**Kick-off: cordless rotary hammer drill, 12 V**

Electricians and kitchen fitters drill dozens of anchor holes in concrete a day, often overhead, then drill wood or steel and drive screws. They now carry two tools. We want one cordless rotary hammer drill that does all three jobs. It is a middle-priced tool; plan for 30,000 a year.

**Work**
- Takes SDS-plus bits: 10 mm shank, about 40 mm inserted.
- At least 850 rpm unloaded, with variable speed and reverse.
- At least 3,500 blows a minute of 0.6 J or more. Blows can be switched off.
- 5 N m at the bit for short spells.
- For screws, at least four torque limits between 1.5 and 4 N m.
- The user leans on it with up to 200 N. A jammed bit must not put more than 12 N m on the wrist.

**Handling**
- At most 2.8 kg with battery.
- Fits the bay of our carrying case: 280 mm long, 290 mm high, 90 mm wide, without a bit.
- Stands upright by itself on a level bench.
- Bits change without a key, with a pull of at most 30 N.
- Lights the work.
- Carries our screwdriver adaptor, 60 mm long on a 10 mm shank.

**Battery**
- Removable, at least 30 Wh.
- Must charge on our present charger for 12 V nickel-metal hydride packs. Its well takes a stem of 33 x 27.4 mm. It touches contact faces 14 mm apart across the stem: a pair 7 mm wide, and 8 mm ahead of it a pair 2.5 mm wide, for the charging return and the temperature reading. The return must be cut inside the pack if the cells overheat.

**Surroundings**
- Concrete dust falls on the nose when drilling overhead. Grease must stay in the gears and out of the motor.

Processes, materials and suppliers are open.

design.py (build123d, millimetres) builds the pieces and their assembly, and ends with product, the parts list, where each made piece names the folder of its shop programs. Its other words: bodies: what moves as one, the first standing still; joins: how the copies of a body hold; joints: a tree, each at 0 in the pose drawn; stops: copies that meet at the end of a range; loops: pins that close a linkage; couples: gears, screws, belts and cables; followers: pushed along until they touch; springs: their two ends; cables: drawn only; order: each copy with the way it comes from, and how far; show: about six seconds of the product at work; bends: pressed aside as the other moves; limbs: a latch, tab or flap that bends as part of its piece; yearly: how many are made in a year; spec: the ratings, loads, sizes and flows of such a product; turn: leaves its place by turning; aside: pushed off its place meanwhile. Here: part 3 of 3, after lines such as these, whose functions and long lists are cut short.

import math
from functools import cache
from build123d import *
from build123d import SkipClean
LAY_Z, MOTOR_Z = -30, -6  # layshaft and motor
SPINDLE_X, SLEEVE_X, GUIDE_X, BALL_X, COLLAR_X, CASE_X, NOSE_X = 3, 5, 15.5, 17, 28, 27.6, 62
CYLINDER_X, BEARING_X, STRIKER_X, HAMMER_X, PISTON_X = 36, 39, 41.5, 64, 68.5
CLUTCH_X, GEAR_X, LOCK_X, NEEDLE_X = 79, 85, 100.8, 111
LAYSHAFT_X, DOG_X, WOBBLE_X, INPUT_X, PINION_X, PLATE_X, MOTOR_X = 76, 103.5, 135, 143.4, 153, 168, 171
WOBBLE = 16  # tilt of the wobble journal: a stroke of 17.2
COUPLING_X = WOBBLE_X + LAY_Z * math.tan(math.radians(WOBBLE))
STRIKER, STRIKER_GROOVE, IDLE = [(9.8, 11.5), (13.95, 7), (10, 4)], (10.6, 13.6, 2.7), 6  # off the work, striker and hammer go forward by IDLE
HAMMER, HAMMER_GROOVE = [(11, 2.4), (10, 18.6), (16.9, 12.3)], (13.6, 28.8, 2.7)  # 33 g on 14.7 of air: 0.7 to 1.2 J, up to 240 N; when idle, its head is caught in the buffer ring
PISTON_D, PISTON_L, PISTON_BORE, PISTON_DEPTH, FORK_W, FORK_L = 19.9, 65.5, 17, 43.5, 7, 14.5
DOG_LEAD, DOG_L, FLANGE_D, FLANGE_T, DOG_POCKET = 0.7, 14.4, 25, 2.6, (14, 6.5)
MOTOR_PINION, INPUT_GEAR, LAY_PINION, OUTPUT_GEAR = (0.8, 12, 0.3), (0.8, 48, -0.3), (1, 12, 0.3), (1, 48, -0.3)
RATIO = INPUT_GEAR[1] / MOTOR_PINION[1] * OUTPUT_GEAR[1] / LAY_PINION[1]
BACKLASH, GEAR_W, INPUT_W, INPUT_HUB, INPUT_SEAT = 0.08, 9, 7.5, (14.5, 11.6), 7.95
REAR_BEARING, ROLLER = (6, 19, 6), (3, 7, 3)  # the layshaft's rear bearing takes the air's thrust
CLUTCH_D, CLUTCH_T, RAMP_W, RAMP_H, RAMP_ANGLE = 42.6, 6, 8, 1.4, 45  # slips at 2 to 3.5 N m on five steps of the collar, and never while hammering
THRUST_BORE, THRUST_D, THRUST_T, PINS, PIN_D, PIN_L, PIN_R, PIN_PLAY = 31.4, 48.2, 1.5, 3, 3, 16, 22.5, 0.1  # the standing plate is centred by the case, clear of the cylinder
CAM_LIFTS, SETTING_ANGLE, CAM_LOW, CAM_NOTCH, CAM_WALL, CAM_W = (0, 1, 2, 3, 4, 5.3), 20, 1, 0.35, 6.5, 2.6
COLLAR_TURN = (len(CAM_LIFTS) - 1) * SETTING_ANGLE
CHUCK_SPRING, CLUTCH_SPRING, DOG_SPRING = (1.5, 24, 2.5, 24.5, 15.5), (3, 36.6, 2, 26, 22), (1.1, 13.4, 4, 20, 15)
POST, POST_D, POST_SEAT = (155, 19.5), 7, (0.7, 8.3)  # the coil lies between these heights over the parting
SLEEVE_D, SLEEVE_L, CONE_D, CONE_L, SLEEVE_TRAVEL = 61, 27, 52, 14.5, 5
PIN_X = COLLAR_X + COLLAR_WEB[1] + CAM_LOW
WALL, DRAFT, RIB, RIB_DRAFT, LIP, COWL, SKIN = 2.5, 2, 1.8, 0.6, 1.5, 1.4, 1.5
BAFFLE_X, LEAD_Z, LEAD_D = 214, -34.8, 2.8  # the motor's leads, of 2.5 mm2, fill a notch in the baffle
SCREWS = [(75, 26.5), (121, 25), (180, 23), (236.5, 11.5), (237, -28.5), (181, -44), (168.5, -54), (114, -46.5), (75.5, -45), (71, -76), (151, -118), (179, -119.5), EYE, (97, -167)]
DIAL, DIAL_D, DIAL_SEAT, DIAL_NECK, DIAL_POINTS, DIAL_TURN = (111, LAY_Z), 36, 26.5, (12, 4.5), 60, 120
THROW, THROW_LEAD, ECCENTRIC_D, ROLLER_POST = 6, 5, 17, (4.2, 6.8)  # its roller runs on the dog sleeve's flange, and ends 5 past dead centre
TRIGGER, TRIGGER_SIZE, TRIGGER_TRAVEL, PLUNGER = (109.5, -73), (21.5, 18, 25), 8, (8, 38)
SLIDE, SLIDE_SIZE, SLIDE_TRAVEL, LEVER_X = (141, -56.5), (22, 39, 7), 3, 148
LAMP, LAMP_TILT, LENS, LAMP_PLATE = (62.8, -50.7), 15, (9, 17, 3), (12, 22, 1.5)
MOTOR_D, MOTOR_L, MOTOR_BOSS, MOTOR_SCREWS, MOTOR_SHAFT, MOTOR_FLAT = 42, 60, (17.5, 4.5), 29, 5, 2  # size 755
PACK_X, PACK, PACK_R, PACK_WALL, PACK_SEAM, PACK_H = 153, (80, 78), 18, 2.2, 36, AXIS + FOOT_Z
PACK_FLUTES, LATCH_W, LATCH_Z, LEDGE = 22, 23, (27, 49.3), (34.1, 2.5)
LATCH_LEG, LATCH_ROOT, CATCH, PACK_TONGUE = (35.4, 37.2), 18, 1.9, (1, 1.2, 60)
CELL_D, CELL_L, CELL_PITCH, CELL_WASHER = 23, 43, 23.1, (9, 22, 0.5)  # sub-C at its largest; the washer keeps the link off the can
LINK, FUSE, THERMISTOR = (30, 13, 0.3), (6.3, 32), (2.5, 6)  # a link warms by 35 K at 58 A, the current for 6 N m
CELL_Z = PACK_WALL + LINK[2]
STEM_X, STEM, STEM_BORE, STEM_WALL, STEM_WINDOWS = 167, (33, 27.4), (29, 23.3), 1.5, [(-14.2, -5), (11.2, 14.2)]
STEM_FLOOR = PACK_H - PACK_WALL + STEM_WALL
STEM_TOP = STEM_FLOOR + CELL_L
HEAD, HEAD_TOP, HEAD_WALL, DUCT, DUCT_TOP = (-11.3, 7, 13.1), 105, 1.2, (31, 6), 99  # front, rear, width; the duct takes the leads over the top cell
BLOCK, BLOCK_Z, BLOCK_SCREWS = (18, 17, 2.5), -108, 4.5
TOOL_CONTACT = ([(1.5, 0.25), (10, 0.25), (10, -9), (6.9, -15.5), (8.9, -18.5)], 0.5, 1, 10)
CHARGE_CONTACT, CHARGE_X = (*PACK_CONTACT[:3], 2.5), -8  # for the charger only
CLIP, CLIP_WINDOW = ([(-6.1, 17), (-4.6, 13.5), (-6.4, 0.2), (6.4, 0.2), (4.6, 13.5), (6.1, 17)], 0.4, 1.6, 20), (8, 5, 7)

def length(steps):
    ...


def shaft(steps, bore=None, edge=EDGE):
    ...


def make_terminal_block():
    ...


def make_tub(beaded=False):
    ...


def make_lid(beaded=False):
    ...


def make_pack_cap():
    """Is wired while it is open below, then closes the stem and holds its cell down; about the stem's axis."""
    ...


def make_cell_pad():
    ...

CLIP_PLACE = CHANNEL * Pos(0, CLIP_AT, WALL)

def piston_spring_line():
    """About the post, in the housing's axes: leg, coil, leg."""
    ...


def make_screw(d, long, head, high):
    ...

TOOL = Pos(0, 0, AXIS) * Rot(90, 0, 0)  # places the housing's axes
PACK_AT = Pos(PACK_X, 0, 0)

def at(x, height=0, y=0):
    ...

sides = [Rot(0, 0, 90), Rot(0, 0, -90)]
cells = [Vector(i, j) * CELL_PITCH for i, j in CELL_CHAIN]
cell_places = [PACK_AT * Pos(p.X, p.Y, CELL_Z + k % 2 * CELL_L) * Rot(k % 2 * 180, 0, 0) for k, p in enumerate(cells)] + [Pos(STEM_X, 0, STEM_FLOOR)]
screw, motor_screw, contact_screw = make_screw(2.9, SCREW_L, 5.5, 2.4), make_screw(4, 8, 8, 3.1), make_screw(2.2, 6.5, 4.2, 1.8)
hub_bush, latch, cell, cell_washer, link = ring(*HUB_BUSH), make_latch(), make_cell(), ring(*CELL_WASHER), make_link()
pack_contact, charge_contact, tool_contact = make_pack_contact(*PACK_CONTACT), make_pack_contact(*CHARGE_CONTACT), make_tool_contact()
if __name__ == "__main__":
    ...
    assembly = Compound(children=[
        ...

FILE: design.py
        TOOL * CLIP_PLACE * Pos(0, 0, CLIP[1]) * make_screw(2.9, 6.5, 5.5, 2.4),  # Clip screw
        Pos(at(STEM_X, BLOCK_Z)) * make_terminal_block(),  # Terminal block
        *[Pos(at(STEM_X, BLOCK_Z)) * side * tool_contact for side in sides],  # Tool contact

        *[Pos(at(STEM_X, BLOCK_Z)) * side * Pos(BLOCK_SCREWS, 0, TOOL_CONTACT[1]) * contact_screw for side in sides],  # Contact screw
        PACK_AT * make_tub(),  # Battery tub
        PACK_AT * make_lid(),  # Battery lid
        Pos(STEM_X, 0, 0) * make_pack_cap(),  # Battery cap
        *[PACK_AT * Rot(0, 0, turn) * latch for turn in (0, 180)],  # Battery latch
        *[Pos(STEM_X, 0, HEAD_TOP) * side * pack_contact for side in sides],  # Battery contact
        *[Pos(STEM_X + CHARGE_X, 0, HEAD_TOP) * side * charge_contact for side in sides],  # Charge contact
        *[place * cell for place in cell_places],  # Cell
        *[place * Pos(0, 0, CELL_L - CELL_WASHER[2]) * cell_washer for place in cell_places],  # Cell washer
        *[PACK_AT * Pos((p + q) / 2) * Pos(0, 0, PACK_WALL if k % 2 else CELL_Z + CELL_L) * Rot(0, 0, 90 * (p.X == q.X)) * link for k, (p, q) in enumerate(zip(cells, cells[1:]))],  # Cell link
        PACK_AT * Pos(cells[0]) * Rot(0, 0, 45) * Pos(-CELL_D / 2 - 1.8, 0, 25) * Box(3.5, 6, 15),  # Thermal switch
        PACK_AT * Rot(0, 0, 45) * Pos((CELL_D + THERMISTOR[0]) / 2, 0, 22) * shaft([THERMISTOR]),  # Thermistor
        PACK_AT * Rot(0, 0, -45) * Pos((CELL_D + FUSE[0]) / 2, 0, 10) * shaft([FUSE]),  # Fuse
        PACK_AT * Pos(0, 0, CELL_Z + CELL_L + LINK[2]) * make_cell_pad(),  # Cell pad
    ])


def made(name, material, finish, **more):
    return {name: {"folder": name.lower().replace(" ", "_"), "material": material, "finish": finish, **more}}


def bought(what, *names, **more):
    return {name: {"bought": what, **more} for name in names}


def copies(name, count):
    return [f"{name}-{k + 1}" for k in range(count)]


def one(*names):
    return [name if name[-1].isdigit() or name[0] == "@" else f"{name}-1" for name in names]


def put(way, travel, *names):
    return {"put": one(*names), "from": way, "travel": travel}


def group(name, first, *steps):
    return {"group": name, "steps": [{"put": one(*first)}, *steps]}


def joint(name, kind, parent, child, point, axis, span=None, **more):
    return {"name": name, "type": kind, "on": parent, "moves": child, "at": point, "axis": axis, **({"range": span} if span else {}), **more}


def wire(finish, d, body, *points):
    return {"d": d, "finish": f"{finish} plastic", "through": [[body, list(p)] for p in points]}


FRONT, REAR, LEFT, RIGHT, UP, DOWN = [-1, 0, 0], [1, 0, 0], [0, -1, 0], [0, 1, 0], [0, 0, 1], [0, 0, -1]
COS, SIN = math.cos(math.radians(WOBBLE)), math.sin(math.radians(WOBBLE))
ARM_WAY, JOURNAL_WAY = [-SIN, 0, COS], [COS, 0, SIN]
LAMP_WAY = [math.cos(math.radians(LAMP_TILT)), 0, -math.sin(math.radians(LAMP_TILT))]
NYLON, CASED, SINTERED, BODY, SOFT, STEEL = "PA6-GF30", "case-hardening steel 16MnCr5", "sintered steel", "#8d949c plastic", "#33363a rubber", "steel"
DOG_TRAVEL, LATCH_BEND = 4.6, 4.1
ROLLER_AT = Vector(THROW, 0, DIAL_SEAT - DIAL_NECK[1] - WALL - ROLLER_POST[1] - ROLLER[2] / 2).rotate(Axis.Z, DIAL_POINTS + THROW_LEAD)
SPRING_TIPS = [at(POST[0] + p.X, POST[1] + p.Y, -p.Z) for p in (piston_spring_line()[0] @ 0, piston_spring_line()[2] @ 1)]
LAYSHAFT_GROUP = one("Layshaft", "Input gear", "Dog spring", "Dog sleeve", "Wobble hub", "Hub bush-1", "Hub bush-2", "Wobble bearing inner", "Wobble bearing outer", "Wobble circlip", "Wobble ring",
                     "Layshaft bearing inner", "Layshaft bearing outer", "Rear bearing inner", "Rear bearing outer")
SLEEVE_GROUP = one("Chuck sleeve", "Ball guide", "Spring plate")
CAP_CONTACTS = copies("Battery contact", 2) + copies("Charge contact", 2)
BATTERY = one("Battery tub", "Battery lid", "Battery cap", "Thermal switch", "Thermistor", "Fuse", "Cell pad") + copies("Battery latch", 2) + CAP_CONTACTS + copies("Cell", 10) + copies("Cell washer", 10) + copies("Cell link", 8)

# A hand tool, heavy at the nose: it stands on its battery and the battery's toe on a level bench, and tips forward at about 22 degrees
product = {
    "name": "Cordless rotary hammer drill and driver, 12 V",
    "yearly": 30000,
    "pieces": {
        **made("Left housing", NYLON, BODY), **made("Right housing", NYLON, BODY),
        **made("Left grip", "TPE", SOFT), **made("Right grip", "TPE", SOFT), **made("Left bumper", "TPE", SOFT), **made("Right bumper", "TPE", SOFT),
        **made("Left pad", "TPE", SOFT), **made("Right pad", "TPE", SOFT),
        **made("Upper seal", "rubber NBR", SOFT), **made("Lower seal", "rubber NBR", SOFT),
        **made("Chuck cap", "rubber NBR", SOFT), **made("Chuck sleeve", NYLON, BODY), **made("Torque collar", NYLON, BODY),
        **made("Ball guide", CASED, STEEL), **made("Spring plate", "spring steel", STEEL), **made("Thrust plate", "spring steel", STEEL), **made("Spring seat", "spring steel", STEEL),
        **made("Chuck spring", "spring steel", STEEL), **made("Clutch spring", "spring steel", STEEL), **made("Dog spring", "spring steel", STEEL), **made("Piston spring", "spring steel", STEEL),
        **made("Spindle", CASED, STEEL), **made("Cylinder", CASED, STEEL), **made("Layshaft", CASED, STEEL),
        **made("Striker", CASED, STEEL), **made("Hammer", CASED, STEEL), **made("Coupling pin", CASED, STEEL), **made("Piston", "aluminium 6061-T6", "aluminium"),

        **made("Clutch case", "aluminium A380", "aluminium"), **made("Base plate", "aluminium A380", "aluminium"),
        **made("Clutch plate", SINTERED, STEEL), **made("Output gear", SINTERED, STEEL), **made("Lock ring", SINTERED, STEEL),
        **made("Dog sleeve", SINTERED, STEEL), **made("Input gear", SINTERED, STEEL), **made("Motor pinion", SINTERED, STEEL),

        **made("Wobble hub", CASED, STEEL), **made("Wobble ring", CASED, STEEL), **made("Eccentric", CASED, STEEL),
        **made("Mode dial", NYLON, BODY), **made("Trigger", "PA6", BODY), **made("Reversing slide", "acetal (POM)", BODY), **made("Lamp cover", "PC", "clear"),
        **made("Adaptor clip", "stainless spring steel 301", "stainless steel", flexible=True),
        **made("Terminal block", "PBT-GF30 V0", "black plastic"), **made("Tool contact", "brass C260", "nickel", flexible=True),
        **made("Battery tub", "PC-ABS V0", BODY), **made("Battery lid", "PC-ABS V0", BODY), **made("Battery latch", "PC-ABS V0", BODY),
        **made("Battery cap", "PC-ABS V0", BODY), **made("Charge contact", "brass C260", "nickel", flexible=True),
        **made("Battery contact", "brass C260", "nickel", flexible=True), **made("Cell link", "steel DC01", "nickel"), **made("Cell pad", "foam", "black foam"),
        **bought("TAPPING 2.9x16", "Housing screw"), **bought("TAPPING 2.9x6.5", "Clip screw"), **bought("TAPPING 2.2x6.5", "Contact screw"), **bought("ISO7045 M4x8", "Motor screw"),
        **bought("TAPPING 2.9x13", "Dial screw"), **bought("BALL 7", "Bit ball"),
        **bought("hardened cylindrical roller DIN 5402 5 x 5", "Cross pin", material="bearing steel 100Cr6", finish=STEEL, grams=0.8),
        **bought("ORING 10x2", "Striker seal"), **bought("ORING 10x3", "Buffer ring"), **bought("ORING 13x2", "Hammer seal"), **bought("ORING 12x1.5", "Dial friction ring"),
        **bought("ball bearing 6805-2RS with two lip seals, 25 x 37 x 7", "Front bearing inner", "Front bearing outer", material="bearing steel 100Cr6", finish=STEEL, grams=11),
        **bought("BEARING 686", "Layshaft bearing inner", "Layshaft bearing outer"), **bought("BEARING 626", "Rear bearing inner", "Rear bearing outer"),
        **bought("BEARING 6903", "Wobble bearing inner", "Wobble bearing outer"), **bought("BEARING 683", "Shift bearing inner", "Shift bearing outer"),
        **bought("drawn cup needle bearing HK2512, 25 x 32 x 12", "Needle bearing cup", "Needle bearing needles", material="bearing steel 100Cr6", finish=STEEL, grams=10),
        **bought("wrapped composite bush 8 x 10 x 8", "Hub bush", material="steel, lined with bronze and PTFE", finish="bronze", grams=1.6),
        **bought("needle thrust bearing AXK 3047, 30 x 47 x 2", "Thrust bearing", material="bearing steel 100Cr6", finish=STEEL, grams=10),
        **bought("hardened needle roller 3 x 16, round ends", "Clutch pin", material="bearing steel 100Cr6", finish=STEEL, grams=0.8),
        **bought("shaft snap ring (circlip) SW 25 x 1.2", "Cylinder snap ring", material="spring steel", finish="blackened steel", grams=1.3, flexible=True),
        **bought("shaft snap ring (circlip) SW 40 x 1.5", "Collar snap ring", material="spring steel", finish="blackened steel", grams=3.4, flexible=True),
        **bought("bore snap ring (circlip) SB 37 x 1.5", "Bearing snap ring", material="spring steel", finish="blackened steel", grams=2.6, flexible=True),
        **bought("shaft circlip DIN 471 17 x 1, groove 16.2 x 1.1", "Wobble circlip", material="spring steel", finish="blackened steel", grams=0.8, flexible=True),
        **bought("brushed DC motor 755 with fan, 12 V 250 W, 16000 rpm", "Motor", material="steel", finish="zinc steel", grams=300,
                 threads=[{"male": False, "d": 4, "pitch": 0.7, "from": [0, y, 0], "to": [0, y, 6]} for y in (MOTOR_SCREWS / 2, -MOTOR_SCREWS / 2)]),
        **bought("brushed DC motor 755 with fan, 12 V 250 W, 16000 rpm", "Motor shaft", material="steel", finish=STEEL, grams=4),
        **bought("DC speed trigger switch with transistor, shorting contact, brake, return spring and reversing lever with detent, 12 V 60 A", "Switch", "Switch plunger", "Switch lever", material="PA6", finish="black plastic"),
        **bought("LED 5 mm white with series resistor, 12 V 20 mA", "Lamp", material="epoxy", finish="clear", grams=0.4),
        **bought("NiMH cell sub-C in an insulating sleeve, 1.2 V 3 Ah", "Cell", material="steel", finish="nickel", grams=56),
        **bought("self-adhesive insulating washer for sub-C cells, 22 x 9 x 0.5", "Cell washer", material="card", finish="#4f7a5a paint", grams=0.2),
        **bought("bimetal thermal switch, opens at 55 C, 8 A", "Thermal switch", material="steel", finish=STEEL, grams=2),
        **bought("NTC thermistor 10k, epoxy coated", "Thermistor", material="epoxy", finish="black plastic", grams=0.1),
        **bought("cartridge fuse 6.3 x 32 in an insulating sleeve, time-lag 50 A 32 V", "Fuse", material="ceramic", finish="white plastic", grams=2.5),
    },
    "bodies": {
        "frame": [],
        "rotor": one("Motor shaft", "Motor pinion"),
        "layshaft": one("Layshaft", "Input gear", "Dog spring", "Layshaft bearing inner", "Rear bearing inner"),
        "wobble hub": one("Wobble hub", "Hub bush-1", "Hub bush-2", "Wobble bearing inner", "Wobble circlip"),
        "dog sleeve": one("Dog sleeve"),
        "wobble ring": one("Wobble ring", "Wobble bearing outer"),
        "coupling": one("Coupling pin"),
        "piston": one("Piston"),
        "hammer": one("Hammer", "Hammer seal"),
        # The ball also runs back along its slot and lifts as a bit goes in, and the needles roll at half the spindle's speed
        "spindle": one("Spindle", "Cylinder", "Chuck cap", "Bit ball", "Chuck spring", "Buffer ring", "Front bearing inner", "Cylinder snap ring", "Needle bearing needles", "Clutch spring") + copies("Cross pin", 2),
        "gear": one("Output gear"),
        "clutch plate": one("Clutch plate"),
        "striker": one("Striker", "Striker seal"),
        "sleeve": SLEEVE_GROUP,  # an entering bit pushes the plate back by itself
        "lock ring": one("Lock ring"),
        "collar": one("Torque collar"),
        "thrust": copies("Clutch pin", PINS) + one("Thrust plate", "Thrust bearing", "Spring seat"),  # the seat turns with the spring
        "dial": one("Mode dial", "Eccentric", "Dial screw", "Dial friction ring", "Shift bearing inner"),
        "roller": one("Shift bearing outer"),
        "trigger": one("Trigger", "Switch plunger"),
        "slide": one("Reversing slide", "Switch lever"),
        "battery": BATTERY,
    },
    "joins": [
        *[[*one(f"{hand} {skin}", f"{hand} housing"), "overmould"] for hand in ("Left", "Right") for skin in ("grip", "bumper", "pad")],
        *[[*one(*pair), "press"] for pair in (
            ("Ball guide", "Chuck sleeve"), ("Front bearing inner", "Cylinder"), ("Front bearing outer", "Clutch case"), ("Layshaft bearing inner", "Layshaft"), ("Rear bearing inner", "Layshaft"), ("Shift bearing inner", "Eccentric"),
            ("Hub bush-1", "Wobble hub"), ("Hub bush-2", "Wobble hub"), ("Wobble bearing inner", "Wobble hub"), ("Wobble bearing outer", "Wobble ring"), ("Input gear", "Layshaft"), ("Trigger", "Switch plunger"))],
        *[[*one(*pair), "glue"] for pair in (
            ("Motor pinion", "Motor shaft"), ("Motor screw-1", "Motor"), ("Motor screw-2", "Motor"),  # retaining compound and thread locker
            ("Lamp", "Lamp cover"), ("Battery latch-1", "Battery tub"), ("Battery latch-2", "Battery tub"), ("Thermal switch", "Cell"), ("Thermistor", "Cell-9"), ("Fuse", "Cell-9"), ("Cell pad", "Cell link"),
            *zip(copies("Cell washer", 10), copies("Cell", 10)))],
        *[[*one(*pair), "snap"] for pair in (("Chuck cap", "Spindle"), *((contact, "Battery cap") for contact in CAP_CONTACTS))],  # the contacts' barbs plough through their slots
        [*one("Battery lid", "Battery tub"), "weld"], [*one("Battery cap", "Battery lid"), "weld"],
        *[[f"Cell link-{k}", f"Cell-{k + j}", "weld"] for k in range(1, 9) for j in (0, 1)],
    ],
    "joints": [
        joint("motor", "hinge", "frame", "rotor", at(MOTOR_X, MOTOR_Z), FRONT),
        joint("layshaft", "hinge", "frame", "layshaft", at(WOBBLE_X, LAY_Z), FRONT),
        joint("hub", "hinge", "frame", "wobble hub", at(WOBBLE_X, LAY_Z), FRONT),
        joint("spindle", "hinge", "frame", "gear", at(GEAR_X + GEAR_W / 2), FRONT),
        joint("slip", "hinge", "gear", "spindle", at(GEAR_X + GEAR_W / 2), FRONT, after={"mode": DIAL_TURN}, holds_by=one("Clutch plate", "Output gear")),
        joint("ride", "slide", "spindle", "clutch plate", at(CLUTCH_X), FRONT, [0, RAMP_H]),
        joint("piston", "slide", "frame", "piston", at(COUPLING_X), REAR, [0, 2 * (WOBBLE_X - COUPLING_X)]),
        joint("coupling", "hinge", "piston", "coupling", at(COUPLING_X), RIGHT, [0, 2 * WOBBLE]),
        joint("arm", "turn-slide", "coupling", "wobble ring", at(COUPLING_X), ARM_WAY, {"slide": [0, 1.3], "turn": [-WOBBLE, WOBBLE]}),
        joint("hammer", "slide", "piston", "hammer", at(HAMMER_X), REAR, [-IDLE, PISTON_X + PISTON_DEPTH - HAMMER_X - length(HAMMER)], after={"striker": IDLE}, holds_by="load"),
        joint("striker", "slide", "spindle", "striker", at(STRIKER_X), FRONT, [0, IDLE], holds_by="load"),
        joint("chuck", "slide", "spindle", "sleeve", at(GUIDE_X), REAR, [0, SLEEVE_TRAVEL]),
        joint("mode", "hinge", "frame", "dial", at(*DIAL, -DIAL_SEAT), LEFT, [0, DIAL_TURN], holds_by=one("Dial friction ring", "Left housing")),
        joint("roller", "hinge", "dial", "roller", at(DIAL[0] + ROLLER_AT.X, DIAL[1] + ROLLER_AT.Y, -ROLLER_AT.Z), LEFT),
        joint("dogs", "slide", "layshaft", "dog sleeve", at(DOG_X, LAY_Z), FRONT, [0, DOG_TRAVEL]),
        joint("lock", "slide", "gear", "lock ring", at(LOCK_X), FRONT, [0, DOG_TRAVEL]),
        joint("torque", "hinge", "frame", "collar", at(COLLAR_X), REAR, [0, COLLAR_TURN], holds_by=one("Clutch pin", "Torque collar")),
        joint("preload", "slide", "frame", "thrust", at(PIN_X), REAR, [0, CAM_LIFTS[-1] + CAM_NOTCH]),
        joint("trigger", "slide", "frame", "trigger", at(*TRIGGER), REAR, [0, TRIGGER_TRAVEL], holds_by="hand"),  # the spring inside the switch returns it
        joint("reverse", "slide", "frame", "slide", at(*SLIDE), RIGHT, [-SLIDE_TRAVEL, SLIDE_TRAVEL], holds_by=one("Switch lever", "Switch")),
        joint("battery", "slide", "frame", "battery", [STEM_X, 0, PACK_H], DOWN, [0, 58], comes_out=True, lifted=True, after={"latch 1": LATCH_BEND, "latch 2": LATCH_BEND}, holds_by=one("Battery latch", "Right housing")),
    ],
    "limbs": [{"name": f"latch {k}", "of": f"Battery latch-{k}", "box": [[-LATCH_W, 30, LATCH_ROOT + 2], [LATCH_W, 41, 62]], "at": [PACK_X, way * sum(LATCH_LEG) / 2, LATCH_ROOT + 2], "axis": [way, 0, 0], "range": [0, LATCH_BEND]}
              for k, way in ((1, 1), (2, -1))],
    "stops": [{"joint": "mode", "at": end, "between": one("Mode dial", "Left housing")} for end in (0, DIAL_TURN)] + [{"joint": "trigger", "at": TRIGGER_TRAVEL, "between": one("Switch plunger", "Switch")}],
    "loops": [{"between": ["wobble ring", "wobble hub"], "at": at(WOBBLE_X + k * COS, LAY_Z + k * SIN), "axis": JOURNAL_WAY} for k in (-3, 3)],
    "couples": [{"follows": "layshaft", "drive": "motor", "ratio": -MOTOR_PINION[1] / INPUT_GEAR[1], "between": one("Input gear", "Motor pinion")},
                {"follows": "spindle", "drive": "layshaft", "ratio": -LAY_PINION[1] / OUTPUT_GEAR[1], "between": one("Output gear", "Layshaft")},
                {"follows": "hub", "drive": "layshaft", "ratio": 1, "between": one("Wobble hub", "Dog sleeve")},  # a dog clutch, which the dial parts for drilling
                {"follows": "lock", "drive": "dogs", "ratio": 1, "between": one("Lock ring", "Dog sleeve")}],  # a flange in a groove
    "followers": [{"joint": "dogs", "between": one("Dog sleeve", "Shift bearing outer"), "toward": -1},
                  {"joint": "preload", "between": one("Clutch pin", "Torque collar"), "toward": -1}, {"joint": "ride", "between": one("Clutch plate", "Output gear"), "toward": -1}],
    "bends": [[f"Tool contact-{k}", f"Battery contact-{k}"] for k in (1, 2)],
    "springs": [{"copy": "Chuck spring-1", "from": ["sleeve", at(CYLINDER_X - CHUCK_SPRING[4])], "to": ["spindle", at(CYLINDER_X)]},
                {"copy": "Clutch spring-1", "from": ["thrust", at(CLUTCH_X - CLUTCH_SPRING[4])], "to": ["clutch plate", at(CLUTCH_X)]},
                {"copy": "Dog spring-1", "from": ["layshaft", at(DOG_X + DOG_POCKET[1] - DOG_SPRING[4], LAY_Z)], "to": ["dog sleeve", at(DOG_X + DOG_POCKET[1], LAY_Z)]},
                {"copy": "Piston spring-1", "from": ["frame", SPRING_TIPS[0]], "to": ["piston", SPRING_TIPS[1]]}],
    "cables": [  # their ends are soldered, or welded to the cells, with no tags
        *[wire(colour, LEAD_D, "frame", at(STEM_X, BLOCK_Z + 1, 7.5 * y), at(164, -103, 7 * y), at(156, -102.8, 5 * y), at(153, -100, 5 * y)) for colour, y in (("red", 1), ("black", -1))],
        *[wire(colour, LEAD_D, "frame", at(169, -75, 4 * y), at(171.5, -71, 3 * y), at(174, -61, 3 * y), at(181, -52, 4 * y), at(203, -39, 2 * y), at(BAFFLE_X - 2, LEAD_Z, 1.5 * y), at(BAFFLE_X + 4, LEAD_Z, 1.5 * y),
               at(228, -29.5, 6 * y), at(232.7, -24, 7 * y), at(234, -18, 7 * y)) for colour, y in (("white", 1), ("black", -1))],
        *[wire(colour, 1.2, "frame", at(75, -54, 1.25 * y), at(84, -52, 2 * y), at(94, -50, 2 * y), at(114, -52.1, 2 * y), at(124, -52.5, 4 * y), at(127.5, -57.5, 7 * y), at(132, -62, 10.5 * y), at(144, -64, 10.5 * y), at(151, -72, 8 * y))
          for colour, y in (("red", 1), ("black", -1))],
        wire("red", LEAD_D, "battery", (PACK_X, 0, CELL_Z + CELL_L), (157, -6, 47.5), (162.5, -10.8, 46.5), (163.4, -10.4, 42)),
        wire("red", LEAD_D, "battery", (163.4, -10.4, 10), (165, -12, 7), (166.8, -13.8, 10), (166.8, -13.8, 44), (165, -8.8, 47.8), (160.5, -1.5, 48), (159.5, 0, STEM_FLOOR)),
        wire("red", LEAD_D, "battery", (STEM_X, 0, STEM_TOP), (169.5, 1, 98), (169, 2, 101.5), (166, 2.8, 101), (165.5, 4.5, 98)),
        wire("black", LEAD_D, "battery", (170, 16.5, CELL_Z), (165, 12, 6), (164.2, 11.2, 15), (164.2, 11.2, 45), (165, 9.5, 48), (169, 6, 48.3), (179.8, 0, 48.5), (179.9, 0, 70), (179.9, 0, 93.5), (178, 0, 95.9), (172.5, 0, 96), (170, -2.5, 97), (STEM_X, -4.5, 98)),
        # The charger's current returns through the thermal switch; it reads the thermistor at the fourth contact
        wire("black", 1.6, "battery", (171, 17, CELL_Z), (167, 14, 6), (166.7, 13.7, 17.5)),
        wire("blue", 1.6, "battery", (166.7, 13.7, 32.5), (166.5, 13.5, 45), (160, 6, 47.5), (154.3, 0.9, 48.5), (154.2, 0.9, 70), (154.2, 0.9, 94), (156, 0.9, 96), (158.5, 1.5, 97), (STEM_X + CHARGE_X, 4.5, 98)),
        wire("black", 1.2, "battery", (169.5, 17, CELL_Z), (163.5, 13, 5), (162, 9, 12), (162, 9, 22)),
        wire("yellow", 1.2, "battery", (162, 9, 28), (162, 9, 45), (157, 3, 47.5), (154.3, -0.9, 48.5), (154.2, -0.9, 70), (154.2, -0.9, 94), (156, -0.9, 96), (158.5, -1.5, 97), (STEM_X + CHARGE_X, -4.5, 98)),
    ],
    "order": [
        group("striker", ["Striker"], put(REAR, 20, "Striker seal"), put(REAR, 12, "Buffer ring")),
        group("tool holder", ["Spindle"], put(REAR, 30, "@striker")),
        group("case", ["Clutch case"], put(REAR, 35, "Front bearing inner", "Front bearing outer"), put(REAR, 30, "Bearing snap ring"), put(REAR, 40, *copies("Clutch pin", PINS)),
              put(FRONT, 40, "Torque collar"), put(FRONT, 10, "Collar snap ring")),
        group("spindle", ["Cylinder"], put(FRONT, 40, "@tool holder"), put(UP, 10, "Cross pin-2"), put(DOWN, 10, "Cross pin-1"),
              *[put(FRONT, 95, name) for name in ("Output gear", "Clutch plate", "Clutch spring", "Spring seat", "Thrust bearing", "Thrust plate", "@case", "Cylinder snap ring")],
              put(REAR, 40, "Lock ring"), put(REAR, 20, "Needle bearing cup", "Needle bearing needles")),
        group("hammer", ["Hammer"], put(REAR, 10, "Hammer seal")),
        group("piston", ["Piston"], put(FRONT, 35, "@hammer"), put(LEFT, 22, "Coupling pin")),
        group("wobble ring", ["Wobble ring"], put(JOURNAL_WAY, 12, "Wobble bearing inner", "Wobble bearing outer")),
        group("wobble", ["Wobble hub"], put(FRONT, 22, "Hub bush-2"), put(FRONT, 14, "Hub bush-1"), put(JOURNAL_WAY, 15, "@wobble ring"), put(JOURNAL_WAY, 8, "Wobble circlip")),
        group("drive", ["Layshaft"], *[put(REAR, 80, name) for name in ("Dog spring", "Dog sleeve", "@wobble", "Input gear")],
              put(REAR, 8, "Rear bearing inner", "Rear bearing outer"), put(FRONT, 8, "Layshaft bearing inner", "Layshaft bearing outer"), put(ARM_WAY, 25, "@piston"),
              {**put(FRONT, 70, "@spindle"), "aside": {name: [-3.4 * v for v in ARM_WAY] for name in LAYSHAFT_GROUP}}),
        group("motor", ["Motor", "Motor shaft"], put(FRONT, 14, "Motor pinion"), put(FRONT, 25, "Base plate"), put(FRONT, 12, *copies("Motor screw", 2))),
        group("power unit", ["@drive"], put(REAR, 25, "@motor")),
        group("switch", ["Switch", "Switch plunger", "Switch lever"], put(FRONT, 25, "Trigger"), put(UP, 10, "Reversing slide")),
        group("lamp", ["Lamp cover"], put(LAMP_WAY, 10, "Lamp")),
        group("terminals", ["Terminal block"], put(RIGHT, 12, "Tool contact-1"), put(LEFT, 12, "Tool contact-2"), put(UP, 10, *copies("Contact screw", 2))),
        group("right half", ["Right housing"], put(RIGHT, 30, "Right grip", "Right bumper", "Right pad")),  # the soft skins of both halves are moulded on, not put on
        group("dial", ["Mode dial"], put(RIGHT, 8, "Dial friction ring")),
        group("cells", ["Cell"], put(UP, 40, "Thermal switch"), *[put(way, 50, name) for k, way in enumerate([UP, DOWN] * 4) for name in (f"Cell washer-{k + 1}", f"Cell-{k + 2}", f"Cell link-{k + 1}")],
              put(UP, 40, "Cell washer-9", "Thermistor", "Fuse"), put(UP, 10, "Cell pad")),
        group("top cell", ["Cell-10"], put(UP, 5, "Cell washer-10")),
        group("cap", ["Battery cap"], put(UP, 15, *CAP_CONTACTS)),
        group("lid", ["Battery lid"], put(UP, 50, "@top cell"), put(UP, 10, "@cap")),  # cell and cap are wired outside, and their leads drawn down through the stem's floor
        group("battery", ["Battery tub"], put(UP, 50, "@cells"), put(UP, 50, *copies("Battery latch", 2)), put(UP, 30, "@lid")),
        group("sleeve", ["Chuck sleeve"], put(REAR, 20, "Ball guide")),
        {"put": one("Left housing")}, put(LEFT, 30, "Left grip", "Left bumper", "Left pad"), put(LEFT, 15, "@dial"), put(RIGHT, 45, "Eccentric"), put(RIGHT, 45, "Dial screw"),
        put(RIGHT, 20, "Shift bearing inner", "Shift bearing outer"), put(LEFT, 25, "Adaptor clip"), put(LEFT, 30, "Clip screw"),
        put(RIGHT, 10, "Upper seal", "Lower seal"), *[put(RIGHT, 50, name) for name in ("@power unit", "Piston spring", "@switch", "@lamp", "@terminals", "@right half")], put(RIGHT, 45, *copies("Housing screw", len(SCREWS))),
        put(FRONT, 40, "Chuck spring"), put(FRONT, 25, "Spring plate"), {**put(UP, 12, "Bit ball"), "aside": {"Spring plate-1": [2, 0, 0]}}, put(FRONT, 35, "@sleeve"),
        {**put(FRONT, 12, "Chuck cap"), "aside": {name: [SLEEVE_TRAVEL, 0, 0] for name in SLEEVE_GROUP}}, put(DOWN, 60, "@battery"),
    ],
    "spec": {"size": [249, None, 257], "grams": 2480, "volts": 12, "watts": 250,
             "work": [{"drive": "motor", "by": "motor", "out": "spindle", "travel": 360 / RATIO, "newtons": 6000, "rated": 600}],
             "loads": [{"joint": "spindle", "newton_metres": 10}, {"on": "Spindle-1", "newtons": 200, "way": REAR}]},
    "show": [{"move": {"chuck": SLEEVE_TRAVEL}, "seconds": 0.4}, {"move": {"chuck": 0}, "seconds": 0.3}, {"move": {"reverse": SLIDE_TRAVEL}, "seconds": 0.3},
             {"move": {"trigger": TRIGGER_TRAVEL}, "seconds": 0.4}, {"light": True, "seconds": 0.2}, {"move": {"motor": 360 * RATIO}, "seconds": 3, "steady": True}, {"move": {"trigger": 0}, "seconds": 0.3},
             {"move": {"mode": DIAL_TURN}, "seconds": 0.7}, {"move": {"torque": COLLAR_TURN}, "seconds": 0.6}],
}
